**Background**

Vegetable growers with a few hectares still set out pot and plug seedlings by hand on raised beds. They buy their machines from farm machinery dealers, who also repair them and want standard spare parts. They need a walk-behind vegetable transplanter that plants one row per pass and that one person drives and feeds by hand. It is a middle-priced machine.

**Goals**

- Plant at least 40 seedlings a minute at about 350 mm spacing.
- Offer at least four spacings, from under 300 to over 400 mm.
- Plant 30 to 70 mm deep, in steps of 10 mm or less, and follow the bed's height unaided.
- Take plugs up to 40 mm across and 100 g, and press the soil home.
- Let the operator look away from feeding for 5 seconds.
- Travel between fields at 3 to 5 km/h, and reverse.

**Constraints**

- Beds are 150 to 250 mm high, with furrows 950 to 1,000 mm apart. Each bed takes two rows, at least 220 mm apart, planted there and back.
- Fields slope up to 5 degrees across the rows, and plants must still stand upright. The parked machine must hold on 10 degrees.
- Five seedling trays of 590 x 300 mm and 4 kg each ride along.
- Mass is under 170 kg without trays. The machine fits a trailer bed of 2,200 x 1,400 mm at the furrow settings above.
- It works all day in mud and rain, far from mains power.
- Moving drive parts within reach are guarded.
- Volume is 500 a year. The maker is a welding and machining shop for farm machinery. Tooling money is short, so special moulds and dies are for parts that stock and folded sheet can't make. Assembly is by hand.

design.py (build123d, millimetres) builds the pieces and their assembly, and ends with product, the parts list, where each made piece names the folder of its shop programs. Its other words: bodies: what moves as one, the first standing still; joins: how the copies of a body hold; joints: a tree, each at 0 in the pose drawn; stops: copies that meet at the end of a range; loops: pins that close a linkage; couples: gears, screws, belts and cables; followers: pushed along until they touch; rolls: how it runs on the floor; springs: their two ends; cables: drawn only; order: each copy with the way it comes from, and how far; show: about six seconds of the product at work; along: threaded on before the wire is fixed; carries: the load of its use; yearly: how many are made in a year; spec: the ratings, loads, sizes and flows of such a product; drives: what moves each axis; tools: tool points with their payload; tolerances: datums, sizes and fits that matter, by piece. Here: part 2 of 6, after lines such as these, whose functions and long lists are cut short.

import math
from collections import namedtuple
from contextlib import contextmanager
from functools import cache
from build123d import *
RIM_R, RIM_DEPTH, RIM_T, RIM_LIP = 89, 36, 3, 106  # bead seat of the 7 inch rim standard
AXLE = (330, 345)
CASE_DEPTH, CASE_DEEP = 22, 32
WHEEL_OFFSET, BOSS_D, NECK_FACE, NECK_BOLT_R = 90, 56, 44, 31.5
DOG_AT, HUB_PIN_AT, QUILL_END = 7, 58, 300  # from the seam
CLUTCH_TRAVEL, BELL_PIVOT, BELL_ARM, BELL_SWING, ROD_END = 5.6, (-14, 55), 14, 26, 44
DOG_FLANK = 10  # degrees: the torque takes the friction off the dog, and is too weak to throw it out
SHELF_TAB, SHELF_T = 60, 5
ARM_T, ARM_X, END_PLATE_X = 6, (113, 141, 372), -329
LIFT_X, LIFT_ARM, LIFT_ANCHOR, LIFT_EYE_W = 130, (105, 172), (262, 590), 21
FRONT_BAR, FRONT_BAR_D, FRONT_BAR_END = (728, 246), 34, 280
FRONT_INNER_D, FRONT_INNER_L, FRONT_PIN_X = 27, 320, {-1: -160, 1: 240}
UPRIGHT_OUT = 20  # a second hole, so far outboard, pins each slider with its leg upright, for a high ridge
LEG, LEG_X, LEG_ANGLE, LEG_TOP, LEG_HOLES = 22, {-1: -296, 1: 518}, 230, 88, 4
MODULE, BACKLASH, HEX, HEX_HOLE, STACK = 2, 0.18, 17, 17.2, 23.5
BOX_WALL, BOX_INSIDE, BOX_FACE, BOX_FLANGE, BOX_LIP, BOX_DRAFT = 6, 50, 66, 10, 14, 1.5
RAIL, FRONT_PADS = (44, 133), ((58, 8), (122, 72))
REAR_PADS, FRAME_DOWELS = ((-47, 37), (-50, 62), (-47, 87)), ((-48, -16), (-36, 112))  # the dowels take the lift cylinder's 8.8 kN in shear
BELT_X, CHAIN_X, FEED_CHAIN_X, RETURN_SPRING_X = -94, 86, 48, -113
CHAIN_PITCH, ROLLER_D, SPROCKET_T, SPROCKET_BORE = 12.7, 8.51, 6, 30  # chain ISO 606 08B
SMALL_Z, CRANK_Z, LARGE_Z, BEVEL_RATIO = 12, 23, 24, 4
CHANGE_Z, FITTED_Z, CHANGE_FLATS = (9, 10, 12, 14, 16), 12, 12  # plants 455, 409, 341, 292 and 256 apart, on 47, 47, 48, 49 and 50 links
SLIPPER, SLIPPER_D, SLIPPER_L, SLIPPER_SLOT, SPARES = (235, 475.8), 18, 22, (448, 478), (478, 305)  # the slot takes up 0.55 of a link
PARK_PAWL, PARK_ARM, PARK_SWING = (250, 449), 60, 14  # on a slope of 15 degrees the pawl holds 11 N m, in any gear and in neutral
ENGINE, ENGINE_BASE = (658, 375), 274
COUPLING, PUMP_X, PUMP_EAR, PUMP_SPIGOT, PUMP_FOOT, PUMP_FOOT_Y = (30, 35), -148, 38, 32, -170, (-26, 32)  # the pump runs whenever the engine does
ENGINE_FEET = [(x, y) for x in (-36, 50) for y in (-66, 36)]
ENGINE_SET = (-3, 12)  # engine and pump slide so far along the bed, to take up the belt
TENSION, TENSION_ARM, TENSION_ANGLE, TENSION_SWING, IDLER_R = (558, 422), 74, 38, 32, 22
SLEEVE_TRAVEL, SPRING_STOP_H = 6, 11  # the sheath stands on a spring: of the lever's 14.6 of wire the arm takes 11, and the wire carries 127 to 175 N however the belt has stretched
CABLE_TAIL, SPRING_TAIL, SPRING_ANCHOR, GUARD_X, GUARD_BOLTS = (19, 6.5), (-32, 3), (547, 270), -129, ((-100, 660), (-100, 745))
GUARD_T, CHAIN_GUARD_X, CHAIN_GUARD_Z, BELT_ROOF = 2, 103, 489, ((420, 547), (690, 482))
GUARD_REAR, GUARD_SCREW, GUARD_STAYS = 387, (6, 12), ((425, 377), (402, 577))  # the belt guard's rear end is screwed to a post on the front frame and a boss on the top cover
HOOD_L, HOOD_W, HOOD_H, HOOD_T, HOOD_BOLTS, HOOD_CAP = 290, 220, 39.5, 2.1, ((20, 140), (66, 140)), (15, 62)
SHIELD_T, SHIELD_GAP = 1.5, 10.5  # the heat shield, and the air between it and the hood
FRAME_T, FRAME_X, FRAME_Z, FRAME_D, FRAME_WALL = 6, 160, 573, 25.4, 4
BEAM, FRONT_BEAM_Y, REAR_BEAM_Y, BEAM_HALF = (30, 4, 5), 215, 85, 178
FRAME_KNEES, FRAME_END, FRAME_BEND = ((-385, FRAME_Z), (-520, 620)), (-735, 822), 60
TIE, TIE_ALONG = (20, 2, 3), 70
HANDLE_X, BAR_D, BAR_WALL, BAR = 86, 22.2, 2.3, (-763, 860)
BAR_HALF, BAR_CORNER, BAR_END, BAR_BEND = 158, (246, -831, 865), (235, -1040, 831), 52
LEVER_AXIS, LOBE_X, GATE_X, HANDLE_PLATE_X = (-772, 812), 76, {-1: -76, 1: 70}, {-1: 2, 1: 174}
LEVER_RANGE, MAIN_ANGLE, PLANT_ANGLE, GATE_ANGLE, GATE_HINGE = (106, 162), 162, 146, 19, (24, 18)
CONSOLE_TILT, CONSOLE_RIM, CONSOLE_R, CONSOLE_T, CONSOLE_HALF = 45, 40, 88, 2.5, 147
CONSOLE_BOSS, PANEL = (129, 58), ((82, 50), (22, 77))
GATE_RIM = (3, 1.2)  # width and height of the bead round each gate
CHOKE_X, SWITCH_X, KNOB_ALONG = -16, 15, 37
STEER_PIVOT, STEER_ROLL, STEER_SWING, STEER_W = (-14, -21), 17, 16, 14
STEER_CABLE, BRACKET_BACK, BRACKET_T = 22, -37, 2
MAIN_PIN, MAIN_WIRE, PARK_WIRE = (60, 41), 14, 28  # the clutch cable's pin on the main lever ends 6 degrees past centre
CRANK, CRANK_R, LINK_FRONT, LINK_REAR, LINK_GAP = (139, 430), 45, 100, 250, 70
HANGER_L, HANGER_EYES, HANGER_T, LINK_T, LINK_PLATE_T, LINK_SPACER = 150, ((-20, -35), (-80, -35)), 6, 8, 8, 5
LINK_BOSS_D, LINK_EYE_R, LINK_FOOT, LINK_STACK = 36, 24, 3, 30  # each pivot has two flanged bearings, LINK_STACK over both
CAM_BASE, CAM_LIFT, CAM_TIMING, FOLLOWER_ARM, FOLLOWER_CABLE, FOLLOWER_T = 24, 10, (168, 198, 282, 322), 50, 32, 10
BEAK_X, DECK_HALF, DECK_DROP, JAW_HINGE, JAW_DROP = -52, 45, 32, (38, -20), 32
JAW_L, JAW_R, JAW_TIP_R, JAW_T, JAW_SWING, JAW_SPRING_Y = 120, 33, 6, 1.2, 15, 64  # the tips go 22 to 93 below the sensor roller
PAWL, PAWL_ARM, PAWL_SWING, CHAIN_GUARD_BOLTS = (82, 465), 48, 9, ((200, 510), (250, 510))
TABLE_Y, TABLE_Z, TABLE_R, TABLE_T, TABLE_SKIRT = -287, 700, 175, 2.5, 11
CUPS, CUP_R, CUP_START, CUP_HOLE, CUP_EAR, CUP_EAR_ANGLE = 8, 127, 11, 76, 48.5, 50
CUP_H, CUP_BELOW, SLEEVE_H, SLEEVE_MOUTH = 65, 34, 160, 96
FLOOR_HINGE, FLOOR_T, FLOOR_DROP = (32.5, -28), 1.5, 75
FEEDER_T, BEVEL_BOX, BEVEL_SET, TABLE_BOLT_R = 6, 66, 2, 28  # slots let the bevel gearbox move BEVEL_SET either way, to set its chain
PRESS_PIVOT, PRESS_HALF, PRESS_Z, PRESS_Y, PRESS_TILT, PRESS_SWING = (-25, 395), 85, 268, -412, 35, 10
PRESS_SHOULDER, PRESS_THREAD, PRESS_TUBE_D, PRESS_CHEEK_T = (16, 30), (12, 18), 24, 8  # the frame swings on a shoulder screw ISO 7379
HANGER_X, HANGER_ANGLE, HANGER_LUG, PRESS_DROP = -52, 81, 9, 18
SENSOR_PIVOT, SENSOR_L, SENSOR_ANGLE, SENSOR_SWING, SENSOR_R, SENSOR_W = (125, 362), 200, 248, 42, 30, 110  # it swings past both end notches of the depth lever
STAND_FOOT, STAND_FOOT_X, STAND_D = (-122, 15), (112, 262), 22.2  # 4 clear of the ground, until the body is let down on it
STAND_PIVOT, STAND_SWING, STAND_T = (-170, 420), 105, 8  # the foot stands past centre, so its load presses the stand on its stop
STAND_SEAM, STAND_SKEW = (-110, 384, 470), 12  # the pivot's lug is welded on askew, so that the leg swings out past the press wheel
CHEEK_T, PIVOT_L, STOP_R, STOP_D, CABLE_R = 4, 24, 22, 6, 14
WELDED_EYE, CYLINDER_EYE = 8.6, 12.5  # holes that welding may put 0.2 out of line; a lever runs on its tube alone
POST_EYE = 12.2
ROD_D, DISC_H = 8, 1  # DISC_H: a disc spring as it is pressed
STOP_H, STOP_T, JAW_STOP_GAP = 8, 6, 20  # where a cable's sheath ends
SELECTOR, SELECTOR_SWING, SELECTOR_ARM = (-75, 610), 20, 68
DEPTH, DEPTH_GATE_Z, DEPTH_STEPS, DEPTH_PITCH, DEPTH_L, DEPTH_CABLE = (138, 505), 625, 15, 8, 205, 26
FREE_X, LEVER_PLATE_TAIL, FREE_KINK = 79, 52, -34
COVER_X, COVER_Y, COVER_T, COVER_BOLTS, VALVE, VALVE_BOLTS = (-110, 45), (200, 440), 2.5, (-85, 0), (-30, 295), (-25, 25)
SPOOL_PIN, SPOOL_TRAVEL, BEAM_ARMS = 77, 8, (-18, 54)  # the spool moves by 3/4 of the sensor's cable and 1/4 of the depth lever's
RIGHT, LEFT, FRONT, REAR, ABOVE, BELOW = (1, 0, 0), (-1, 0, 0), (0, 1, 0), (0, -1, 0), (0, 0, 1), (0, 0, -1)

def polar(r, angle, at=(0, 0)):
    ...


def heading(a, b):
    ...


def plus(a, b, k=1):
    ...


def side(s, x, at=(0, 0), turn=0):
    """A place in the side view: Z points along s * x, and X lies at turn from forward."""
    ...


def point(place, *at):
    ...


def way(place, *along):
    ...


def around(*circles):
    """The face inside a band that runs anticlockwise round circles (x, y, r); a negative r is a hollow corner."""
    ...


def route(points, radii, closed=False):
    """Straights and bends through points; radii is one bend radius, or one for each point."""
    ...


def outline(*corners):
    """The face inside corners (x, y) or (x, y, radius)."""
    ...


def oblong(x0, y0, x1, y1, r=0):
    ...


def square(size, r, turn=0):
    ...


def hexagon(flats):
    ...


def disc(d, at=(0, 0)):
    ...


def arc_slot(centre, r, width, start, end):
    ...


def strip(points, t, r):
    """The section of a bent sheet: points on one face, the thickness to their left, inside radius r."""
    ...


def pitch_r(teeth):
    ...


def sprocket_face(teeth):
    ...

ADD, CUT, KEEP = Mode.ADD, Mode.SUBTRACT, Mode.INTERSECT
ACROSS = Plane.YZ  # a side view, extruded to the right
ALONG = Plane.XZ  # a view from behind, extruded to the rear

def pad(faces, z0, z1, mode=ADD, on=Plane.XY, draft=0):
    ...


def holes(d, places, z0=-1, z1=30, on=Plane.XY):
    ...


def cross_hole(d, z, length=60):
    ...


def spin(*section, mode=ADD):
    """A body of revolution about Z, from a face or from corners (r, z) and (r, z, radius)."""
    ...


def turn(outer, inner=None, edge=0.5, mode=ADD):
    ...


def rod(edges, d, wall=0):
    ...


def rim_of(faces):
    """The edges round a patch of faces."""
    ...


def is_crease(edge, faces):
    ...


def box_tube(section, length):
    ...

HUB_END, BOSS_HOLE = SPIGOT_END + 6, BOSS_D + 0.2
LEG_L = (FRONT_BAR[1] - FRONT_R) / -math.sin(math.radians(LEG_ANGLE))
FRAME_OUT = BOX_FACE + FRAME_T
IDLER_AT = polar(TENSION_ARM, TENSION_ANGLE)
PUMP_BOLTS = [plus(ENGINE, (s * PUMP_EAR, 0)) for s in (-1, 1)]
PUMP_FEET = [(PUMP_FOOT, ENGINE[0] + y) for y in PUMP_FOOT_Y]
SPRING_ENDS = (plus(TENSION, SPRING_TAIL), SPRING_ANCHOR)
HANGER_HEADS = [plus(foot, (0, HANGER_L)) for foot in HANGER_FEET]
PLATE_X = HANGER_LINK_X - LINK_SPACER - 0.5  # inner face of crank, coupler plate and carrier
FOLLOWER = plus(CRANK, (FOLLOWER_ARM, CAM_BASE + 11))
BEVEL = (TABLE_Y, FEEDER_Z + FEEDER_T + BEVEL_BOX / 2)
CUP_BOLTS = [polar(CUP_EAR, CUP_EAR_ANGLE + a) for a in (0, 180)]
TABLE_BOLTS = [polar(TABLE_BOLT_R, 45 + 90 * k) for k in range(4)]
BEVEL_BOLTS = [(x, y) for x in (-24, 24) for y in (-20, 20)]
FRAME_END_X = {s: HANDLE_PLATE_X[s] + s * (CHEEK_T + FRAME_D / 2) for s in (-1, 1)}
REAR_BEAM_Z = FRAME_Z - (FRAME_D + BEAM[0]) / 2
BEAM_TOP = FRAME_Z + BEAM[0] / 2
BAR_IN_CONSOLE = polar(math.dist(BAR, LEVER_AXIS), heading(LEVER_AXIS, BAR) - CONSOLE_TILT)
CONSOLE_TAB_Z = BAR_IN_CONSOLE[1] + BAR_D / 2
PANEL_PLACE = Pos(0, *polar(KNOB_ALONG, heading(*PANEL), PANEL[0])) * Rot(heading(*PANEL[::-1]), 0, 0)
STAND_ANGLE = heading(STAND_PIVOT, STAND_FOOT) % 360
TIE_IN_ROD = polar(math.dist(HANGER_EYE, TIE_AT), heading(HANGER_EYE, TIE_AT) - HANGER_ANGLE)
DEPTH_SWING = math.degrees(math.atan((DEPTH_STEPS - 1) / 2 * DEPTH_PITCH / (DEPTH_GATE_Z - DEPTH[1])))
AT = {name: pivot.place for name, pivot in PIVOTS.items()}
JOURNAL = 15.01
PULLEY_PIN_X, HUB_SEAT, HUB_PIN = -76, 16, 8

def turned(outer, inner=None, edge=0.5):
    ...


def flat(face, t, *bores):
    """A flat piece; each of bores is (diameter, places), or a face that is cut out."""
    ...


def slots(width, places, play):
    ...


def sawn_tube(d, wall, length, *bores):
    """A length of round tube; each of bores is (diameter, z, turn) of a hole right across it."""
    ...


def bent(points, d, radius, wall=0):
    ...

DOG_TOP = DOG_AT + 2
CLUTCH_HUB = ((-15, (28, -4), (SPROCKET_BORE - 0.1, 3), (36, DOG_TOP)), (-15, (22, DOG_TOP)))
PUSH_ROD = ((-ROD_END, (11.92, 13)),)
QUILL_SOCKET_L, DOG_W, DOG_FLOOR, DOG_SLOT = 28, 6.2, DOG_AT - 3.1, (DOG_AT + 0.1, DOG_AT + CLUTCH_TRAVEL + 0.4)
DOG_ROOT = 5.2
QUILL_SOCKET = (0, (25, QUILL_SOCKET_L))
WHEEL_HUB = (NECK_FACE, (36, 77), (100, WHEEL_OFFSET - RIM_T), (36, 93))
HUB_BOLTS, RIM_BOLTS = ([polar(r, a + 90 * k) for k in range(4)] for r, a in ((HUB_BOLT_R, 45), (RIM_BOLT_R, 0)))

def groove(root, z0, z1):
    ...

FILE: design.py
def make_dog_hub():
    with BuildPart() as part:
        turn(*CLUTCH_HUB, 0.3)
        mouth = DOG_ROOT / 2 + (DOG_TOP - DOG_FLOOR) * math.tan(math.radians(DOG_FLANK))
        for plane in (ACROSS, ALONG):
            pad(outline((-DOG_ROOT / 2, DOG_FLOOR), (DOG_ROOT / 2, DOG_FLOOR), (mouth, DOG_TOP), (-mouth, DOG_TOP)), -20, 20, CUT, plane)
    return part.part


def make_push_rod():
    with BuildPart() as part:
        turn(*PUSH_ROD)
        cross_hole(5.98, DOG_AT)
    return part.part


SPROCKET_BOLTS = [polar(20, 90 + 120 * k) for k in range(3)]


def sprocket(teeth, *bores, play=0):
    return flat(sprocket_face(teeth), SPROCKET_T, (SPROCKET_BORE + play, [(0, 0)]), *bores)


def make_small_sprocket():
    return sprocket(SMALL_Z)


def change_sprocket(teeth):
    hole = disc(JOURNAL + 0.2) & oblong(-9, -CHANGE_FLATS / 2 - 0.1, 9, CHANGE_FLATS / 2 + 0.1)
    return flat(sprocket_face(teeth), SPROCKET_T, hole.face())


SPROCKET_WASHER_T = 4


def make_sprocket_washer():
    return flat(disc(22), SPROCKET_WASHER_T, (6.6, [(0, 0)]))


def make_crank_sprocket():
    return sprocket(CRANK_Z, (5.5, SPROCKET_BOLTS), play=0.3)  # it goes on the clutch after hardening


def make_large_sprocket():
    return sprocket(LARGE_Z)


QUILL_TUBE = (25, 2.4, QUILL_END - 2 * QUILL_SOCKET_L - NECK_FACE)


def make_quill_tube():
    return sawn_tube(*QUILL_TUBE)


def make_quill_socket():
    with BuildPart() as part:
        turn(QUILL_SOCKET)
        pad(hexagon(HEX_HOLE), 0, QUILL_SOCKET_L, CUT)
        holes(6.5, [(0, HUB_PIN_AT - NECK_FACE)], -20, 20, ALONG)
    return part.part


def make_wheel_hub():
    with BuildPart() as part:
        turn(WHEEL_HUB)
        pad(hexagon(HEX_HOLE), NECK_FACE, WHEEL_HUB[-1][1], CUT)
        holes(6.2, [(0, HUB_PIN_AT)], -20, 20, ALONG)
        holes(8, HUB_BOLTS, 70, 95)
    return part.part


RIM_SECTION = ([(18.2, 0), (RIM_R - 2, 0), (RIM_R, RIM_DEPTH), (RIM_LIP, RIM_DEPTH + 3)], RIM_T, 5)


def make_rim_half():
    with BuildPart() as part:
        spin(strip(*RIM_SECTION))
        holes(9, HUB_BOLTS + RIM_BOLTS, -1, 5)
        holes(12, [(0, RIM_DEPTH / 2)], RIM_R - 10, RIM_R + 10, ACROSS)  # for the tube's valve
    return part.part


def make_clutch_shelf():
    with BuildPart() as part:
        pad(strip([(-12, -SHELF_T), (SHELF_TAB + SHELF_T, -SHELF_T), (SHELF_TAB + SHELF_T, 36)], SHELF_T, 1.5 * SHELF_T), -(BELL_PIVOT[1] - CASE_DEPTH), 28, on=ALONG)
        pad([outline((48, -4, 4), (80, -4), (80, 40), (48, 40)), outline((-20, -30), (20, -30), (-20, -6))], -6, 40, CUT)
        holes(8, [(0, 0)], -6, 5)
        holes(8, [(-BELL_ARM, PIVOT_L + CHEEK_T / 2)], 50, 70, ACROSS)
    return part.part


def make_bell_crank():
    toe = (-BELL_PIVOT[0], BELL_PIVOT[1] - ROD_END - 6)
    return flat(around((0, 0, 10), (0, -BELL_ARM, 6), (11.3, -8.2, -5), (*toe, 6)), CHEEK_T, (POST_EYE, [(0, 0)]), (4, [(0, -BELL_ARM)]))


PIVOT_POST = ((0, (16, PIVOT_L), (POST_EYE - 0.2, PIVOT_L + CHEEK_T + 0.4)), (0, (8.2, PIVOT_L + CHEEK_T + 0.4)))


def make_pivot_post():  # its bolt clamps it to the plate, and is not bent
    return turned(*PIVOT_POST, 0.3)


# Coil springs: wire, outside diameter, active coils, free length, fitted length, ends
DOG_SPRING = (1, 11, 7, 39, 27, "closed")
CABLE_SPRING = (1.2, 13, 22, 64, SHELF_TAB - 6.4, "closed")
JAW_SPRING = (1.2, 12, 8, 45, 34.5, "closed")
DEPTH_SPRING = (1.4, 14, 4, 28, 20, "closed")
PRESS_SPRING = (1.5, 15, 42, 210, 185, "closed")
RETURN_SPRING = (1.4, 14, 66, 115, math.dist(*SPRING_ENDS) - ROD_D, "hooks")
CLUTCH_SPRING = (2.2, 17, 9, 52, 36, "closed")


def coil(wire, outer, coils, free, fitted, ends):
    return sawn_tube(outer, wire, fitted)


def make_dog_spring():
    return coil(*DOG_SPRING)


def make_cable_spring():
    return coil(*CABLE_SPRING)


def make_jaw_spring():
    return coil(*JAW_SPRING)


def make_depth_spring():
    return coil(*DEPTH_SPRING)


def make_press_spring():
    return coil(*PRESS_SPRING)


def make_return_spring():
    return coil(*RETURN_SPRING)


def make_clutch_spring():
    return coil(*CLUTCH_SPRING)


# ---------------------------------------------------------------- front frame but for its right end
BED_T, BED_Y = 8, (560, 765)
BED_Z = ENGINE_BASE - BED_T
FRONT_BOLTS, REAR_BOLTS, REAR_DOWELS = ([plus(AXLE, p) for p in pads] for pads in (FRONT_PADS, REAR_PADS, FRAME_DOWELS))
ENGINE_BOLTS = [(x, ENGINE[0] + y) for x, y in ENGINE_FEET]


def front_plate(top, *bores):
    return flat(outline((372, 350, 10), (450, 262, 40), (560, 222, 60), (BED_Y[1], 218, 20), (BED_Y[1], BED_Z), *top, (446, 433, 10)), FRAME_T, (9, FRONT_BOLTS), (FRONT_BAR_D + 0.3, [FRONT_BAR]), *bores)


def make_right_front_plate():
    return front_plate([(530, BED_Z, 25), (468, 424, 10)], (6, [SPARES]))


def make_left_front_plate():
    return front_plate([(632, BED_Z, 3), (626, 350, 15), (570, 440, 14)], (8, [TENSION]))


PUMP_T, PUMP_HALF = 6, PUMP_EAR + 12


def take_up(width, places, s=1):
    """Slots for what slides with the engine; s is -1 in a piece that slides with it."""
    return [around(*((x, y + s * k, width / 2) for k in ENGINE_SET)) for x, y in places]


def make_engine_bed():
    rear, front = ENGINE[0] - PUMP_HALF, ENGINE[0] + PUMP_HALF
    pump = [(GUARD_X, front, 6), (PUMP_FOOT - 14, front, 10), (PUMP_FOOT - 14, rear, 10), (GUARD_X - 6, rear, 6), (GUARD_X - 6, 640, 6)]
    edge = outline((-BOX_FACE, BED_Y[0]), (90, BED_Y[0], 10), (90, BED_Y[1], 10), (GUARD_X, BED_Y[1], 10), *pump, (-BOX_FACE, 640, 3))
    return flat(edge, BED_T, take_up(9, ENGINE_BOLTS), (6, GUARD_BOLTS), (8, PUMP_FEET))


def make_pump_bracket():
    with BuildPart() as part:
        pad(strip([(PUMP_FOOT - 14, ENGINE_BASE), (PUMP_X + PUMP_T, ENGINE_BASE), (PUMP_X + PUMP_T, ENGINE[1] + 26)], PUMP_T, PUMP_T), -ENGINE[0] - PUMP_HALF, PUMP_HALF - ENGINE[0], on=ALONG)
        fillet(part.edges().filter_by(Axis.X).group_by(Axis.Z)[-1], 14)
        pad(take_up(10, PUMP_FEET, -1), ENGINE_BASE - 1, ENGINE_BASE + PUMP_T, CUT)
        holes(PUMP_SPIGOT + 0.3, [ENGINE], PUMP_X - 1, PUMP_X + PUMP_T, ACROSS)
        holes(8, PUMP_BOLTS, PUMP_X - 1, PUMP_X + PUMP_T, ACROSS)
    return part.part


FRONT_TUBE = (FRONT_BAR_D, 3, 2 * FRONT_BAR_END, *((8.5, FRONT_BAR_END + FRONT_PIN_X[s] + s * out, angle) for s in (-1, 1) for out, angle in ((0, 0), (UPRIGHT_OUT, 270 - LEG_ANGLE))))
LEG_SOCKET, LEG_SOCKET_L, LEG_PITCH, LEG_PIN = (28, 2.5, 3), 70, 30, 26
NARROW, WIDE, TRACK_STEPS = *(abs(LEG_X[s] - FRONT_PIN_X[s]) - LEG_SOCKET[0] / 2 for s in (-1, 1)), 4
FRONT_INNER = (FRONT_INNER_D, 5, FRONT_INNER_L, *((8.5, NARROW + (WIDE - NARROW) * k / TRACK_STEPS, 0) for k in range(TRACK_STEPS + 1)))
LEG_BORES = [LEG_TOP + LEG_PIN - LEG_PITCH * k for k in range(LEG_HOLES)]
STUB = ((0, (16, 29), (11.96, 59.5)), (0, (0, 39.5), (8, 59.5)))


def make_front_tube():
    return sawn_tube(*FRONT_TUBE)


def make_front_slider():
    return sawn_tube(*FRONT_INNER)


def make_leg_socket():
    with BuildPart() as part:
        box_tube(LEG_SOCKET, LEG_SOCKET_L)
        cross_hole(8.5, LEG_SOCKET_L / 2 + LEG_PIN)
    return part.part


def make_front_leg():
    with BuildPart() as part:
        pad(square(LEG, 1), 0, LEG_TOP + LEG_L + 16)
        for z in LEG_BORES:
            cross_hole(8.5, z)
    return part.part


def make_stub_axle():
    return turned(*STUB)


def make_tension_arm():
    return flat(around((0, 0, 13), (*CABLE_TAIL, 8), (*IDLER_AT, 11), (*SPRING_TAIL, 9)), CHEEK_T, (WELDED_EYE, [(0, 0)]), (8.2, [IDLER_AT]), (4, [CABLE_TAIL]))


SLEEVE_COLLAR = -CLUTCH_SPRING[4] - 5
CABLE_SLEEVE = ((SLEEVE_COLLAR, (CLUTCH_SPRING[1], -CLUTCH_SPRING[4]), (12, -SLEEVE_TRAVEL), (9.9, STOP_T + 4)), (SLEEVE_COLLAR, (5.5, STOP_T + 4)))
SLEEVE_GROOVE, SLEEVE_THREAD = (8, STOP_T, STOP_T + 1.05), 14  # for an E-clip DIN 6799 8


def make_cable_sleeve():
    with BuildPart() as part:
        turn(*CABLE_SLEEVE)
        groove(*SLEEVE_GROOVE)
        holes(8, [(0, 0)], SLEEVE_COLLAR, SLEEVE_COLLAR + SLEEVE_THREAD)
    return part.part


def make_spring_stop():
    return flat(outline((-11, -SPRING_STOP_H), (11, -SPRING_STOP_H), (11, 10, 4), (-11, 10, 4)), STOP_T, (10.2, [(0, 0)]))


SPRING_PIN_X = RETURN_SPRING_X - RETURN_SPRING[1] / 2 - 0.2  # under the heads that keep the spring's hooks on
ANCHOR_PIN, TAIL_PIN, CABLE_PIN = ((-length, (ROD_D, 0), (12, 2)) for length in (-FRAME_OUT - SPRING_PIN_X, -FRAME_OUT - CHEEK_T - SPRING_PIN_X, PARK_WIRE - CHEEK_T + 3))


def make_anchor_pin():
    return turned(ANCHOR_PIN, edge=0.3)


def make_tail_pin():
    return turned(TAIL_PIN, edge=0.3)


def make_cable_pin():
    return turned(CABLE_PIN, edge=0.3)


def make_belt_guard():
    roof = Plane((GUARD_X, *BELT_ROOF[0]), x_dir=RIGHT, z_dir=(0, *polar(1, heading(*BELT_ROOF) + 180)))
    fold = [polar(2 * GUARD_T, heading(*BELT_ROOF) - 90, p) for p in BELT_ROOF]
    relief = polar(1.5 * GUARD_T, heading(*BELT_ROOF) + 180, fold[0])
    ear = [relief, *((y, BEAM_TOP + COVER_T, 8) for y in (relief[0], GUARD_REAR))]
    with BuildPart() as part:
        pad(strip([(GUARD_X, BEAM_TOP + COVER_T), (GUARD_X, ENGINE_BASE), (-82, ENGINE_BASE)], GUARD_T, GUARD_T), -BED_Y[1], -370, on=ALONG)
        pad(outline((640, 260), (BED_Y[1], 260), (BED_Y[1], 300, 10), (730, 420, 40), fold[1], fold[0], *ear, (GUARD_REAR, 368, 30), (640, 322, 20)), -130, -70, KEEP, ACROSS)
        pad(strip([(49, 0), (0, 0), (0, -10)], GUARD_T, GUARD_T), -math.dist(*BELT_ROOF), 0, on=roof)
        holes(6.6, GUARD_BOLTS, 270, 280)
        holes(8, GUARD_STAYS, GUARD_X - 1, GUARD_X + GUARD_T, ACROSS)
        pad(around(*((*plus(ENGINE, (k, 0)), COUPLING[0] / 2 + 3) for k in ENGINE_SET)), GUARD_X - 1, GUARD_X + GUARD_T, CUT, ACROSS)
    return part.part


GUARD_POST_L, GUARD_BOSS_L = (x - GUARD_X - GUARD_T for x in (-FRAME_OUT, COVER_X[0]))
GUARD_POST = ((0, (16, GUARD_POST_L)), (0, (0, GUARD_POST_L - 16), (GUARD_SCREW[0], GUARD_POST_L)))
GUARD_BOSS = ((0, (14, GUARD_BOSS_L)), (0, (GUARD_SCREW[0], GUARD_BOSS_L)))


def make_guard_post():
    return turned(*GUARD_POST)


def make_guard_boss():
    return turned(*GUARD_BOSS)


SHIELD_Z = HOOD_H - HOOD_T - SHIELD_GAP - SHIELD_T


def make_heat_shield():
    """Lies between the hood and the cylinder head and muffler."""
    return flat(outline((-12, 129, 8), (90, 129, 8), (90, 236, 30), (52, 268, 30), (-12, 268, 20)), SHIELD_T, (6.6, HOOD_BOLTS))


@cache
def hood_form(inset):
    half = HOOD_W / 2
    with BuildPart() as part:
        pad(around((half - 42, 32, 32 - inset), (half - 75, HOOD_L - 75, 75 - inset), (75 - half, HOOD_L - 75, 75 - inset), (42 - half, 32, 32 - inset)), 0, HOOD_H - inset, draft=10)
        fillet(part.edges().group_by(Axis.Z)[-1], 24 - inset)
    return part.part


def make_hood():
    with BuildPart() as part:
        add(hood_form(0))
        add(hood_form(HOOD_T), mode=CUT)
        holes(7, HOOD_BOLTS, 30, 50)
        holes(48, [HOOD_CAP], 30, 50)
    return part.part


# ---------------------------------------------------------------- main frame
def stop_slot(name, low, high):
    """The arc in which a lever's stop pin runs while the lever turns from low to high about x."""
    at, tail = point(AT[name], 0, 0, 0)[1:], heading((0, 0), way(AT[name], -1, 0, 0)[1:])
    return arc_slot(at, STOP_R, STOP_D + 0.4, tail + low + 0.5, tail + high - 0.5)


PLATE_TOP = REAR_BEAM_Z - BEAM[0] / 2


def side_plate(rear, *bores):
    under = FRAME_Z - BEAM[0] / 2
    edge = outline((298, 313, 14), (298, 400, 20), (309, 470, 10), (240, under, 4), (190, under, 4), (110, PLATE_TOP, 4), *rear, (150, 342, 20), (205, 388, 20), (266, 388, 16), (266, 313, 14))
    return flat(edge, FRAME_T, (9, REAR_BOLTS), (10, REAR_DOWELS), (BOSS_HOLE, [CRANK]), *bores)


def make_right_side_plate():
    y, low, high = STAND_SEAM
    rear = [(-48, PLATE_TOP, 30), (y, high), (y, low), (-48, 376, 60), (70, 342, 30)]
    slipper = around(*((SLIPPER[0], z, 4.3) for z in SLIPPER_SLOT))
    return side_plate(rear, oblong(-22, 436, 56, 486, 12), slipper, (PRESS_THREAD[0] + 0.2, [PRESS_PIVOT]), (8, [PAWL, DEPTH]), (6, CHAIN_GUARD_BOLTS), stop_slot("press arm", -PRESS_SWING, 0))


def make_stand_lug():
    y, low, high = STAND_SEAM
    edge = outline((y, low), (y, high), (*plus(STAND_PIVOT, (-25, 36)), 24), (*plus(STAND_PIVOT, (-25, -25)), 24))
    return flat(edge, FRAME_T, (12.2, [STAND_PIVOT]), arc_slot(STAND_PIVOT, STOP_R, STOP_D + 0.4, STAND_ANGLE + 180.5 - STAND_SWING, STAND_ANGLE + 179.5))


def make_left_side_plate():
    rear = [(-48, PLATE_TOP, 12), (-48, 484, 16), (60, 470, 30), (98, 430, 30), (98, 342, 20)]
    return side_plate(rear, (8, [SENSOR_PIVOT, FOLLOWER, PARK_PAWL]), stop_slot("sensor arm", -SENSOR_SWING, 0))


def make_link_pad():
    end = REAR_BEAM_Y - BEAM[0] / 2
    return flat(outline((-48, 502, 8), (end, 502, 8), (end, PLATE_TOP + BEAM[0]), (-48, PLATE_TOP + BEAM[0], 12)), LINK_PLATE_T, (8, HANGER_HEADS))


def make_rear_beam():
    with BuildPart() as part:
        box_tube(BEAM, 2 * BEAM_HALF)
    return part.part


def make_front_beam():
    with BuildPart() as part:
        box_tube(BEAM, 2 * BEAM_HALF)
        holes(6.6, [(0, BEAM_HALF + x) for x in COVER_BOLTS], -20, 20, ALONG)
    return part.part


def make_cylinder_lug():
    reach = plus(LIFT_ANCHOR, (FRONT_BEAM_Y + BEAM[0] / 2, FRAME_Z), -1)
    return flat(outline((0, -11), (reach[0] + 16, reach[1] - 16, 14), (reach[0] + 16, reach[1] + 23, 14), (reach[0] - 12, reach[1] + 15, 10), (0, 11)), ARM_T, (CYLINDER_EYE, [reach]))


def frame_line(s):
    return [(s * FRAME_X, FRONT_BEAM_Y - BEAM[0] / 2, FRAME_Z), (s * FRAME_X, *FRAME_KNEES[0]), (FRAME_END_X[s], *FRAME_KNEES[1]), (FRAME_END_X[s], *FRAME_END)], FRAME_D, FRAME_BEND, FRAME_WALL


def make_left_frame_tube():
    return bent(*frame_line(-1))


def make_right_frame_tube():
    return bent(*frame_line(1))


TIE_ENDS = (HANGER_X - 20, FRAME_END_X[1] + 14)


def make_handle_tie():
    with BuildPart() as part:
        box_tube(TIE, TIE_ENDS[1] - TIE_ENDS[0])
    return part.part


def make_hanger_tab():
    return flat(oblong(-15, -TIE_IN_ROD[1] - 12, 15, 16, 4), CHEEK_T, (9, [(0, 0)]))


def make_feeder_plate():
    half, gap = FRAME_X + 12, (FEED_CHAIN_X - 9, FEED_CHAIN_X + 9)
    edge = outline((-half, -57, 6), (-60, -57, 20), (0, -84, 20), (100, -84, 20), (140, -57, 20), (half, -57, 6), (half, 35, 6), (gap[1], 35, 3), (gap[1], -48, 8), (gap[0], -48, 8), (gap[0], 35, 3), (-half, 35, 6))
    return flat(edge, FEEDER_T, *slots(6.6, BEVEL_BOLTS, BEVEL_SET))


FEED_GUARD, FEED_GUARD_H = [(10, -62), (72, -62), (72, 62)], 66


def make_feed_guard():  # keeps the hand that fills the cups out of the turntable's chain
    with BuildPart() as part:
        pad(strip(FEED_GUARD[::-1], GUARD_T, GUARD_T), 0, FEED_GUARD_H)
    return part.part


FEED_SLOPE = heading(CRANK, BEVEL) - math.degrees(math.asin((pitch_r(LARGE_Z) - pitch_r(SMALL_Z)) / math.dist(CRANK, BEVEL)))
FEED_RUN = side(1, 0, polar(pitch_r(SMALL_Z), FEED_SLOPE - 90, CRANK), FEED_SLOPE)  # X along the chain's upper run


def make_feed_cover():  # over the turntable's chain, between the side plate and the feeder plate
    with BuildPart() as part:
        pad(strip([(-14, FEED_CHAIN_X - 12), (-14, BOX_FACE), (102, BOX_FACE)][::-1], GUARD_T, GUARD_T), 125, 408, on=ACROSS)
        pad(outline((125, -20), (408, -20), (408, 102, 10), (125, 74, 10)), 0, BOX_FACE, KEEP)
    return part.part


def make_handle_plate():
    edge = outline((-14, -8, 10), (2, -33, 10), (52, -30, 10), (74, -14, 6), (26, 42, 2), (-6, 42, 2), (-14, 10, 10))
    return flat(edge, CHEEK_T, (8, [(0, 0)]), (BAR_D, [plus(BAR, LEVER_AXIS, -1)]), arc_slot((0, 0), STOP_R, STOP_D + 0.4, LEVER_RANGE[0] + 180.5, LEVER_RANGE[1] + 179.5))


def make_lever_plate():
    return flat(outline((-LEVER_PLATE_TAIL, -20, 2), (14, -20, 12), (14, 20, 12), (-LEVER_PLATE_TAIL, 20, 2)), CHEEK_T, (8, [(0, 0)]), arc_slot((0, 0), STOP_R, STOP_D + 0.4, 180.5 - SELECTOR_SWING, 179.5 + SELECTOR_SWING))


DEPTH_X = FRAME_OUT + PIVOT_L

DEPTH_SLIDE, GATE_T, BLADE_W, TOOTH = 5, 2.5, 10, (112, 28, 4, 3)  # the tooth's start, length, height and thickness


def make_depth_gate():
    reach = (DEPTH_GATE_Z - DEPTH[1]) * math.tan(math.radians(DEPTH_SWING)) + BLADE_W / 2 / math.cos(math.radians(DEPTH_SWING))
    rear = REAR_BEAM_Y - BEAM[0] / 2 - GATE_T
    legs = [(DEPTH[0] + 70, BEAM_TOP), (DEPTH[0] + 70, DEPTH_GATE_Z), (rear, DEPTH_GATE_Z), (rear, REAR_BEAM_Z)]
    with BuildPart() as part:
        pad(strip(legs, GATE_T, GATE_T), DEPTH_X - 18, DEPTH_X + 24, on=ACROSS)
        pad(oblong(DEPTH_X - 0.4, DEPTH[0] - reach, DEPTH_X + CHEEK_T + DEPTH_SLIDE + 0.05, DEPTH[0] + reach), DEPTH_GATE_Z - 5, DEPTH_GATE_Z, CUT)
        for k in range(DEPTH_STEPS):
            slope = DEPTH_PITCH * (k - (DEPTH_STEPS - 1) / 2) / (DEPTH_GATE_Z - DEPTH[1])
            y, half = DEPTH[0] + slope * (DEPTH_GATE_Z - GATE_T / 2 - DEPTH[1]), (TOOTH[3] * math.hypot(1, slope) + GATE_T * abs(slope) + 0.5) / 2
            pad(oblong(DEPTH_X - TOOTH[2] - 0.4, y - half, DEPTH_X, y + half), DEPTH_GATE_Z - 5, DEPTH_GATE_Z, CUT)
    return part.part


def make_top_cover():
    with BuildPart() as part:
        pad(strip([(COVER_X[1], -20), (COVER_X[1], COVER_T), (COVER_X[0], COVER_T), (COVER_X[0], -20)], COVER_T, COVER_T), -COVER_Y[1], -COVER_Y[0], on=ALONG)
        pad([oblong(x - 9, COVER_Y[0] - 1, x + 9, COVER_Y[0] + 36) for x in COVER_X], -25, 5, CUT)
        holes(6.6, [(x, FRONT_BEAM_Y) for x in COVER_BOLTS] + [plus(VALVE, (0, y)) for y in VALVE_BOLTS])
    return part.part


# ---------------------------------------------------------------- handlebar, console and levers
BAR_LINE = ([(s * p[0], *p[1:]) for s, half in ((-1, (BAR_END, BAR_CORNER, (BAR_HALF, *BAR))), (1, ((BAR_HALF, *BAR), BAR_CORNER, BAR_END))) for p in half], BAR_D, BAR_BEND, BAR_WALL)


def make_handlebar():
    return bent(*BAR_LINE)


EYE_STEM, EYE_D, EYE_BEND, EYE_R, EYE_TURNS, EYE_PITCH = [(0, 0, 0), (0, 0, 12), (-44, 22, 61)], 5, 8, 10, 1.6, 6


def eye_place():
    """On top of the bar's right bend."""
    line = [Vector(HANDLE_X + p[0], *p[1:]) for p in BAR_LINE[0][3:]]
    up = (line[2] - line[1]).cross(line[1] - line[0]).normalized()
    return Location(Plane(route(line, BAR_BEND)[1] @ 0.66 + up * (BAR_D / 2), x_dir=Vector(1, 0, 0) - up * up.X, z_dir=up))


def eye_plane():
    """The pigtail starts at the stem's end, on this plane's X axis, and winds about its Z."""
    end, run = Vector(EYE_STEM[2]), (Vector(EYE_STEM[2]) - Vector(EYE_STEM[1])).normalized()
    out = -(Vector(1, 0, 0) - run * run.X).normalized()
    return Plane(end - out * EYE_R, x_dir=out, z_dir=out.cross(run))


def make_rope_eye():
    with BuildPart() as part:
        rod(route(EYE_STEM, EYE_BEND), EYE_D)
        rod([eye_plane() * Edge.make_helix(EYE_PITCH, EYE_PITCH * EYE_TURNS, EYE_R)], EYE_D - 0.04)
    return part.part


BRACKET_HALF = STEER_W / 2 + 0.3 + BRACKET_T


def make_steering_bracket():
    half = BRACKET_HALF
    with BuildPart() as part:
        pad(strip([(-3, half), (BRACKET_BACK, half), (BRACKET_BACK, -half), (-3, -half)], BRACKET_T, BRACKET_T), -50, -5)
        pad(outline((-40, -50), (-24, -50, 3), (-4, -27, 6), (-4, -8.37, 2), (-27, -8.37), (-30, -BAR_D / 2), (-40, -BAR_D / 2)), -15, 15, KEEP, ALONG)
        holes(6.2, [STEER_PIVOT], -15, 15, ALONG)
        holes(5.5, [(0, STEER_PIVOT[1] - STEER_CABLE)], -40, -30, ACROSS)
    return part.part


def make_steering_lever():
    nose = -STEER_PIVOT[1] - BAR_D / 2
    edge = outline((-17, nose, 2), (-9, -28, 4), (4, -28, 4), (22, -16, 12), (66, -34, 60), (112, -36, 3.2), (112, -29, 3.2), (68, -23, 60), (6, 5.5, 10), (-6, 7, 2), (-9, nose, 1))
    return flat(edge, STEER_W, (6.2, [(0, 0)]), (4, [(-2, -STEER_CABLE)]))


def make_console_tab():
    return flat(oblong(-9, BAR_IN_CONSOLE[0] - 8, 9, CONSOLE_BOSS[1] + 8, 3), 3, (4.5, [(0, CONSOLE_BOSS[1])]))


def console_lump(plan, roof, edge, inset):
    """One swelling of the console: a drafted plan under a roof that is drawn in the side view."""
    with BuildPart() as part:
        pad(around(*((x, y, r - inset) for x, y, r in plan)), CONSOLE_RIM, CONSOLE_R + 2, draft=6)
        pad(offset(roof, -inset, kind=Kind.INTERSECTION, mode=Mode.PRIVATE).face() if inset else roof, -160, 160, KEEP, ACROSS)
        fillet(rim_of([f for f in part.faces() if f.normal_at().Z > 0.4]), edge - inset)
    return part.part


def lobe_plan(s):
    return [(s * LOBE_X, -35, 35), (s * LOBE_X + 27, 70, 16), (s * LOBE_X - 27, 70, 16)]


@cache
def console_form(inset):
    """The console's outside, or with inset = CONSOLE_T its inside. X runs along the bar, Z out of the mould."""
    nose, crest = polar(CONSOLE_R, 146), polar(CONSOLE_R, 58)
    lobe = Face(Wire([Edge.make_three_point_arc(crest, (0, CONSOLE_R), nose), *route([nose, (nose[0], 20), (95, 20), polar((95 - crest[0]) / math.cos(math.radians(32)), -32, crest), crest], 0)]))
    middle = outline((-50, 20), (95, 20), (95, PANEL[0][1] - 13 * (PANEL[1][1] - PANEL[0][1]) / (PANEL[0][0] - PANEL[1][0])), (*polar(12, heading(*PANEL), PANEL[1]), 42), (-50, 48))
    wing = outline((0, 20), (95, 20), (95, 47), (48, 68, 40), (0, 48))
    with BuildPart() as part:
        add(console_lump([(60, -18, 15), (60, 68, 15), (-60, 68, 15), (-60, -18, 15)], middle, 6, inset))
        for s in (-1, 1):
            add(console_lump(lobe_plan(s), lobe, 6, inset))
            corners = [(90, 20, 12), (CONSOLE_HALF - 12, 35, 12), (CONSOLE_HALF - 12, 71, 12), (90, 71, 12)]
            add(console_lump([(s * x, y, r) for x, y, r in corners[::s]], wing, 6, inset))
        fillet([e for e in part.edges() if e.bounding_box().max.Z > CONSOLE_RIM + 1 and is_crease(e, part.faces())], 7 + inset)
        for s, gate in zip((-1, 1), [] if inset else console_gates()):
            bead = extrude(Plane.XY.offset(CONSOLE_RIM) * Face(gate.outer_wire().offset_2d(GATE_RIM[0] + 0.6)), amount=CONSOLE_R, dir=ABOVE, taper=1, mode=Mode.PRIVATE)
            add(bead & console_lump(lobe_plan(s), lobe, 6, 0).translate((0, 0, GATE_RIM[1])))
    return part.part


def console_gates():
    main = around((GATE_X[-1], -39, 7.5), (GATE_X[-1], 52, 7.5))
    corners = [(-7, -57, 6.5), (33, -21, 8), (26, 1, 7), (7, -3, 2), (7, 58.5, 6.9), (-7, 58.5, 6.9)]
    return [main, outline(*((GATE_X[1] + x, y, r) for x, y, r in corners))]


@cache
def console_moulding():
    with BuildPart() as part:
        add(console_form(0))
        add(console_form(CONSOLE_T), mode=CUT)
        pad(console_gates(), CONSOLE_RIM + 8, CONSOLE_R + 2, CUT)
        for s in (-1, 1):
            foot = Pos(s * CONSOLE_BOSS[0], CONSOLE_BOSS[1], CONSOLE_TAB_Z + 3)
            add(extrude(foot * disc(8), amount=25, taper=-0.6, mode=Mode.PRIVATE) & console_form(0))
            add(extrude(foot * disc(3.4), amount=25, taper=0.6, mode=Mode.PRIVATE) & console_form(CONSOLE_T), mode=CUT)
    return part.part


def make_console():
    with BuildPart() as part:
        add(console_moulding())
        holes(10.4, [(CHOKE_X, 0), (SWITCH_X, 0)], -6, 3, Plane(PANEL_PLACE))
    return part.part


PIVOT_TUBE = ((0, (16, PIVOT_L)), (0, (8.2, PIVOT_L)))


def make_pivot_tube():
    return turned(*PIVOT_TUBE)


def make_lever_cheek():
    return flat(around((44, 0, 7), (0, CABLE_R, 8), (-STOP_R, 0, 7), (0, -CABLE_R, 8)), CHEEK_T, (WELDED_EYE, [(0, 0)]), (5.98, [(-STOP_R, 0)]), (4, [(0, CABLE_R), (0, -CABLE_R)]))


def make_main_cheek():
    return flat(around((44, 0, 7), (*polar(*MAIN_PIN), 8), (-STOP_R, 0, 7), (0, -CABLE_R, 8)), CHEEK_T, (8.2, [(0, 0)]), (5.98, [(-STOP_R, 0)]))


def make_stand_cheek():
    return flat(around((70, 0, 12), (0, 0, 22), (-STOP_R, 0, 10), (0, 0, 22)), STAND_T, (12.2, [(0, 0)]), (5.98, [(-STOP_R, 0)]))


def on_cheek(d, *further):
    """The line of a rod that is welded along a lever's cheek."""
    return [(10, 0, CHEEK_T + d / 2), *((x, y, CHEEK_T + d / 2 + z) for x, y, z in further)]


LEVER_L, GRIP_START = 140, 100
MAIN_ROD_L, PLANT_KINK = LEVER_L - 10, -24
PLANT_ROD = ([(x, 0, CHEEK_T + 4 + z) for x, z in ((8, 0), (54, 0), polar(64, PLANT_KINK, (54, 0)))], ROD_D, 12)
SELECTOR_ROD = (on_cheek(10, (80, 0, 0), (178, 0, 70)), 10, 20)
FREE_ROD = (on_cheek(ROD_D, (45, 0, 0), (*polar(50, FREE_KINK, (45, 0)), 0)), ROD_D, 16)
SENSOR_ROD = (on_cheek(10, (75, 0, 0), (75, 0, 83), (SENSOR_L, 0, 83), (SENSOR_L, 0, -SENSOR_W / 2 - 10)), 10, 15)
STAND_TUBE = ([*((x, 0, STAND_T + STAND_D / 2) for x in (16, 110)), *(point(AT["stand"].inverse(), x, *STAND_FOOT) for x in STAND_FOOT_X)], STAND_D, 40, 2)


def straight(d, length):
    with BuildPart() as part:
        pad(disc(d), 0, length)
    return part.part


def make_main_rod():
    return straight(ROD_D, MAIN_ROD_L)


def make_planting_rod():
    return bent(*PLANT_ROD)


def make_gate_yoke():
    return flat(oblong(-14, -10, 14, GATE_HINGE[1] - CHEEK_T, 2), CHEEK_T, (5, [(0, 0)]))


def make_lever_foot():
    return flat(around((0, 0, 12), (26, 0, 5)), CHEEK_T, (5.2, [(0, 0)]))


def make_selector_arm():
    return flat(around((0, 0, 13), (-SELECTOR_ARM, 0, 6)), CHEEK_T, (16.2, [(0, 0)]), (4, [(-SELECTOR_ARM, 0)]))


def make_selector_rod():
    return bent(*SELECTOR_ROD)


def make_free_lever_rod():
    return bent(*FREE_ROD)


def make_sensor_arm():
    return bent(*SENSOR_ROD)


def make_roller_collar():
    return flat(disc(20), 2, (10.1, [(0, 0)]))


def make_stand():
    return bent(*STAND_TUBE)


def make_depth_lever():
    half = [(-12, 12, 11), (20, 12, 30), (100, BLADE_W / 2, 30), (DEPTH_L, BLADE_W / 2, 1)]
    return flat(outline(*((x, -y, r) for x, y, r in half), *half[::-1]), CHEEK_T, (WELDED_EYE, [(0, 0)]), (4, [(DEPTH_CABLE, 0)]))


def make_depth_tooth():
    return flat(oblong(0, 0, *TOOTH[1:3]), TOOTH[3])


def cable_stop(height, *further):
    ys = (0, *further)
    return flat(outline((-8, -height), (8, -height), (8, ys[-1] + 8, 4), (-8, ys[-1] + 8, 4)), STOP_T, (8, [(0, y) for y in ys]))


def make_cable_stop():
    return cable_stop(STOP_H)


def make_clutch_cable_stop():
    return cable_stop(CHEEK_T + MAIN_WIRE, PARK_WIRE - MAIN_WIRE)


def make_tall_cable_stop():
    return cable_stop(PIVOT_L + CHEEK_T / 2)


SHIFT_CABLE_X, CABLE_ARM_T = -150, 10


def make_cable_arm():
    reach = plus(plus(AXLE, RAIL), (FRONT_BEAM_Y + BEAM[0] / 2, FRAME_Z), -1)
    return flat(outline((0, -11), (12, -11, 10), (reach[0], reach[1] - 15, 9), (reach[0] + 15, reach[1] + 2, 9), (20, 11, 20), (0, 11)), CABLE_ARM_T, (8, [reach]))


def make_chain_guard():
    top = CHAIN_GUARD_Z
    edge = outline((78, 366, 20), (190, 366, 10), (204, 384, 10), (374, 384, 8), (374, 452, 8), (300, 452, 8), (300, top + 6), (268, top + 6), (262, 525, 6), (184, 525, 6), (184, top + 6), (98, top + 6), (98, 452, 6), (78, 446, 6))
    with BuildPart() as part:
        pad(strip([(FRAME_OUT, 525), (FRAME_OUT, top), (CHAIN_GUARD_X, top), (CHAIN_GUARD_X, 360)], GUARD_T, GUARD_T), -380, -70, on=ALONG)
        pad(edge, 60, 110, KEEP, ACROSS)
        pad(oblong(60, 70, FRAME_OUT + 2 * GUARD_T + 1, 184), top - 1, top + 7, CUT)
        holes(6.6, CHAIN_GUARD_BOLTS, 60, 80, ACROSS)
        holes(54, [CRANK], 100, 110, ACROSS)
    return part.part


def make_summing_beam():
    sensor, depth = ((x, 0) for x in BEAM_ARMS)
    return flat(around((*sensor, 6), (0, 0, 7), (*depth, 6), (0, 0, 7)), CHEEK_T, (5.2, [(0, 0)]), (4, [sensor, depth]))


PAWL_BACK = 8


def make_pawl():
    tip = CRANK[0] - PAWL[0] - 0.2
    return flat(outline((-PAWL_BACK, -10, 7), (14, -10, 10), (tip, -5), (tip, 2, 1), (12, 10, 5), (6, PAWL_ARM + 7, 5), (-PAWL_BACK, PAWL_ARM + 7, 1)), CHEEK_T, (WELDED_EYE, [(0, 0)]), (4, [(0, PAWL_ARM)]))


# ---------------------------------------------------------------- planting mechanism
CRANK_SHAFT = ((PLATE_X - LINK_PLATE_T + 1, (19.9, PLATE_X), (27, -83), (20.01, 73), (19.97, 122)),)
CAM_HUB_X, FEED_HUB_X, CLUTCH_PIN_X = -28.5, FEED_CHAIN_X - SPROCKET_T / 2 - HUB_SEAT, 112
CRANK_SHAFT_PINS = (CAM_HUB_X - HUB_PIN, FEED_HUB_X + HUB_PIN, CLUTCH_PIN_X)
SMALL_HUB, LARGE_HUB = (((0, (34, HUB_SEAT), (SPROCKET_BORE - 0.1, HUB_SEAT + 8)), (0, (bore, HUB_SEAT + 8))) for bore in (15.05, 20.05))
LINK_SPACER_TUBE = ((0, (12, LINK_SPACER)), (0, (8.1, LINK_SPACER)))


def drilled_hub(profiles):
    with BuildPart() as part:
        turn(*profiles)
        cross_hole(5.1, HUB_PIN)
    return part.part


def make_small_hub():
    return drilled_hub(SMALL_HUB)


def make_large_hub():
    return drilled_hub(LARGE_HUB)


def make_crank_shaft():
    with BuildPart() as part:
        turn(*CRANK_SHAFT)
        for x in CRANK_SHAFT_PINS:
            cross_hole(4.98, x)
    return part.part


def make_crank():
    return flat(around((0, 0, 19), (CRANK_R, 0, 12)), LINK_PLATE_T, (20, [(0, 0)]), (8, [(CRANK_R, 0)]))


def make_cam():
    """Opens the jaws at the bottom of the stroke, and shuts them well above the plant."""
    rise, full, fall, shut = (90 - a for a in CAM_TIMING)
    top = CAM_BASE + CAM_LIFT
    edges = [Edge.make_three_point_arc(*(polar(top, a) for a in (fall, (fall + full) / 2, full))), Edge.make_line(polar(top, full), polar(CAM_BASE, rise + 8)),
             Edge.make_three_point_arc(*(polar(CAM_BASE, a) for a in (rise + 8, 20, shut + 352))), Edge.make_line(polar(CAM_BASE, shut - 8), polar(top, fall))]
    with BuildPart() as part:
        pad(Face(Wire(edges)), 0, SPROCKET_T)
        fillet(part.edges().filter_by(Axis.Z), 12)
        holes(SPROCKET_BORE, [(0, 0)])
    return part.part


SHOULDER_L = 35
FOLLOWER_L = SHOULDER_L - 0.4
FOLLOWER_TUBE = ((0, (18, FOLLOWER_L)), (0, (12, FOLLOWER_L)))


def make_follower_arm():
    return flat(around((0, 0, 15), (0, FOLLOWER_CABLE, 7), (-19, 20, -7), (-FOLLOWER_ARM, 0, 9)), FOLLOWER_T, (18.2, [(0, 0)]), (8, [(-FOLLOWER_ARM, 0)]), (4, [(0, FOLLOWER_CABLE)]))


def make_follower_tube():
    return turned(*FOLLOWER_TUBE)


LINK_SEAT, LINK_FLANGE, LINK_HOLE = 27.99, (30.5, 1.5), LINK_BOSS_D + 0.2  # for F6001 bearings
LINK_BOSS = ((LINK_FLANGE[1], (LINK_BOSS_D, LINK_STACK - LINK_FLANGE[1])), (LINK_FLANGE[1], (LINK_SEAT, LINK_STACK - LINK_FLANGE[1])))
BEARING_SPACER = ((8, (16, LINK_STACK - 8)), (8, (12.1, LINK_STACK - 8)))
LINK_WASHER = ((0, (16, 4)), (0, (8.1, 4)))
LINK_SLEEVE = ((-LINK_FOOT, (16, 0), (11.97, LINK_STACK - 0.3)), (-LINK_FOOT, (8.1, LINK_STACK - 0.3)))


def link(length, t):
    r, waist = LINK_EYE_R, 13
    half = [(-r, -r, r - 0.1), (r - 8, -r, 20), (r + 18, -waist, 20), (length - r - 18, -waist, 20), (length - r + 8, -r, 20), (length + r, -r, r - 0.1)]
    return flat(outline(*half, *((x, -y, corner) for x, y, corner in half[::-1])), t, (LINK_HOLE, [(0, 0), (length, 0)]))


def make_main_link():
    eyes = [(0, 0), (LINK_FRONT, 0), (LINK_FRONT + LINK_REAR, 0)]
    return flat(around((*eyes[0], LINK_EYE_R), (*eyes[1], 26), (*eyes[2], LINK_EYE_R), (*eyes[1], 26)), LINK_T, (LINK_HOLE, eyes))


def make_lower_link():
    return link(LINK_REAR, LINK_T)


def make_hanger_link():
    return link(HANGER_L, HANGER_T)


def make_link_boss():
    return turned(*LINK_BOSS)


def make_bearing_spacer():
    return turned(*BEARING_SPACER, 0.3)


def make_link_sleeve():
    return turned(*LINK_SLEEVE, 0.3)


def make_link_washer():
    return turned(*LINK_WASHER, 0.3)


def make_coupler_plate():
    return flat(around((0, 0, 12), (*HANGER_EYES[1], 12), (0, -LINK_GAP, 12)), LINK_PLATE_T, (8, [(0, 0), (0, -LINK_GAP), *HANGER_EYES]))


def make_link_spacer():
    return turned(*LINK_SPACER_TUBE, 0.3)


def make_carrier_plate():
    return flat(around((0, 0, 14), (0, -LINK_GAP, 14)), LINK_PLATE_T, (8, [(0, 0), (0, -LINK_GAP)]))


FUNNEL_NECK, DECK_T = 64, 3


def make_beak_deck():
    with BuildPart() as part:
        pad(strip([(DECK_HALF, -29), (DECK_HALF, 0), (-DECK_HALF, 0), (-DECK_HALF, -29)], DECK_T, DECK_T), -48, 48, on=ALONG)
        pad([around((0, s * 30, 32), (0, s * JAW_SPRING_Y, 11)) for s in (-1, 1)], -DECK_T, 0)
        holes(FUNNEL_NECK, [(0, 0)], -4, 1)
        holes(6, [(0, -JAW_SPRING_Y), (0, JAW_SPRING_Y)], -4, 1)
        holes(6.1, [(s * JAW_HINGE[0], JAW_HINGE[1]) for s in (-1, 1)], -50, 50, ACROSS)
    return part.part


YOKE_TOP, YOKE_T, YOKE_EARS = -37.5, 2.5, (41.7, -41.7)
JAW_SLOPE = (JAW_R - JAW_TIP_R) / JAW_L


def make_jaw_yoke():
    y, z = JAW_HINGE
    low = YOKE_TOP - YOKE_T
    with BuildPart() as part:
        pad(strip([(YOKE_EARS[1], -10), (YOKE_EARS[1], low), (YOKE_EARS[0], low), (YOKE_EARS[0], -10)], YOKE_T, YOKE_T), -48, 12, on=ALONG)
        pad(outline((16, low - 1), (47, low - 1), (47, z + 8, 7), (29, z + 8, 7), (16, low + 8)), -50, 50, KEEP, ACROSS)
        pad(outline((-30, 46), (30, 46), (9, JAW_SPRING_Y + 11, 9), (-9, JAW_SPRING_Y + 11, 9)), low, YOKE_TOP)
        holes(2 * (JAW_R + JAW_SLOPE * (YOKE_TOP + JAW_DROP)), [(0, 0)], low - 1, YOKE_TOP + 1)
        holes(6, [(0, JAW_SPRING_Y)], low - 1, 0)
        holes(8, [JAW_HINGE], -50, 50, ACROSS)
    return part.part


SPRING_SEAT = ((-2.5, (6.05, 0), (9.2, 4)), (-2.5, (2.5, 4)))


def make_spring_seat():
    return turned(*SPRING_SEAT, 0.3)


def make_jaw():
    wall = JAW_T * math.hypot(1, JAW_SLOPE)
    with BuildPart() as part:
        spin((JAW_R, 0), (JAW_R - wall, 0), (JAW_TIP_R - wall, -JAW_L), (JAW_TIP_R, -JAW_L))
        pad(oblong(-40, 0.2, 40, 40), -JAW_L, 0, KEEP)
    return part.part


FUNNEL_OUTSIDE = [(26, -40), (31.7, -7), (32.5, -4), (32.5, -3.05), (31.9, -3.05), (31.9, 0), (35, 0), (38.5, 6), (43, 46), (55, 70), (55.2, 74)]
FUNNEL_INSIDE = [(24, -40), (29.7, -6.8), (29.9, 0.5), (33.6, 2), (36.5, 6.6), (41, 46.5), (53, 70.5), (53.2, 74)]


def make_funnel():
    with BuildPart() as part:
        spin(*FUNNEL_OUTSIDE, *FUNNEL_INSIDE[::-1])
    return part.part


# ---------------------------------------------------------------- turntable
TABLE_SECTION = ([(15.1, -TABLE_T), (TABLE_R - TABLE_T, -TABLE_T), (TABLE_R - TABLE_T, -TABLE_SKIRT)], TABLE_T, 3)
CUP_CENTRES = [polar(CUP_R, 360 * k / CUPS) for k in range(CUPS)]
TABLE_SCREWS = [polar(CUP_EAR, 360 * k / CUPS + CUP_EAR_ANGLE + a, at) for k, at in enumerate(CUP_CENTRES) for a in (0, 180)]
TABLE_HUB = ((-36, (32, -8.5), (76, -TABLE_T), (30, 0)), (-36, (18, 0)))
TABLE_PIN_Z = -24


def make_turntable():
    with BuildPart() as part:
        spin(strip(*TABLE_SECTION))
        holes(CUP_HOLE, CUP_CENTRES, -3, 1)
        holes(5.5, TABLE_SCREWS, -3, 1)
        holes(6.6, TABLE_BOLTS, -3, 1)
    return part.part


def make_table_hub():
    with BuildPart() as part:
        turn(*TABLE_HUB)
        holes(6, TABLE_BOLTS, -10, 0)
        cross_hole(5.1, TABLE_PIN_Z)
    return part.part


def make_centre_plate():
    return flat(disc(124), 2, (6.6, TABLE_BOLTS))


CUP_INSIDE = [(25.5, -CUP_BELOW), (25.6, -31), (27.3, -31), (27.6, -15), (33, -3), (41.5, CUP_H)]
CUP_OUTSIDE = [(29.3, -CUP_BELOW), (29.6, -15.6), (35, -3.6), (43.5, CUP_H)]
CUP_FLANGE = 3


@cache
def cup_form():
    """The cup before it is cored."""
    with BuildPart() as part:
        spin((0, -CUP_BELOW), *CUP_OUTSIDE, (0, CUP_H))
        pad(around((*CUP_BOLTS[0], 7), (0, 0, 39), (*CUP_BOLTS[1], 7), (0, 0, 39)), 0, CUP_FLANGE)
        pad([oblong(x - 1.4, 24, x + 1.4, 36) for x in (-6.5, 6.5)], 0, FLOOR_HINGE[1] - 4, draft=0.5)
    return part.part


def cup_moulding():
    with BuildPart() as part:
        add(cup_form())
        spin((0, -CUP_BELOW), *CUP_INSIDE, (0, CUP_H), mode=CUT)
        holes(5.5, CUP_BOLTS, -1, CUP_FLANGE)
    return part.part


def make_cup():
    with BuildPart() as part:
        add(cup_moulding())
        holes(2.95, [FLOOR_HINGE], -10, 10, ACROSS)
    return part.part


SLEEVE_OUTSIDE = [(27.2, 0), (30.5, SLEEVE_H - 17, 36), (SLEEVE_MOUTH / 2, SLEEVE_H - 1), (SLEEVE_MOUTH / 2 + 0.1, SLEEVE_H)]
SLEEVE_INSIDE = [(25.7, 0), (29, SLEEVE_H - 16.3, 37.5), (SLEEVE_MOUTH / 2 - 1.2, SLEEVE_H)]


def make_cup_sleeve():
    with BuildPart() as part:
        spin(*SLEEVE_OUTSIDE, *SLEEVE_INSIDE[::-1])
    return part.part


FLOOR_TOP = -CUP_BELOW - 0.5


def make_cup_floor():
    y, z = FLOOR_HINGE
    low = FLOOR_TOP - FLOOR_T
    with BuildPart() as part:
        pad(strip([(-9.7, z + 5), (-9.7, low), (9.7, low), (9.7, z + 5)], FLOOR_T, FLOOR_T), -y - 3.6, -y + 3.6, on=ALONG)
        pad(outline((y - 3.6, low - 1), (y + 3.6, low - 1), (y + 3.6, z + 3.8, 3), (y - 3.6, z + 3.8, 3)), -12, 12, KEEP, ACROSS)
        pad([disc(57), oblong(-6.7, 20, 6.7, y)], low, FLOOR_TOP)
        holes(3.2, [FLOOR_HINGE], -12, 12, ACROSS)
    return part.part
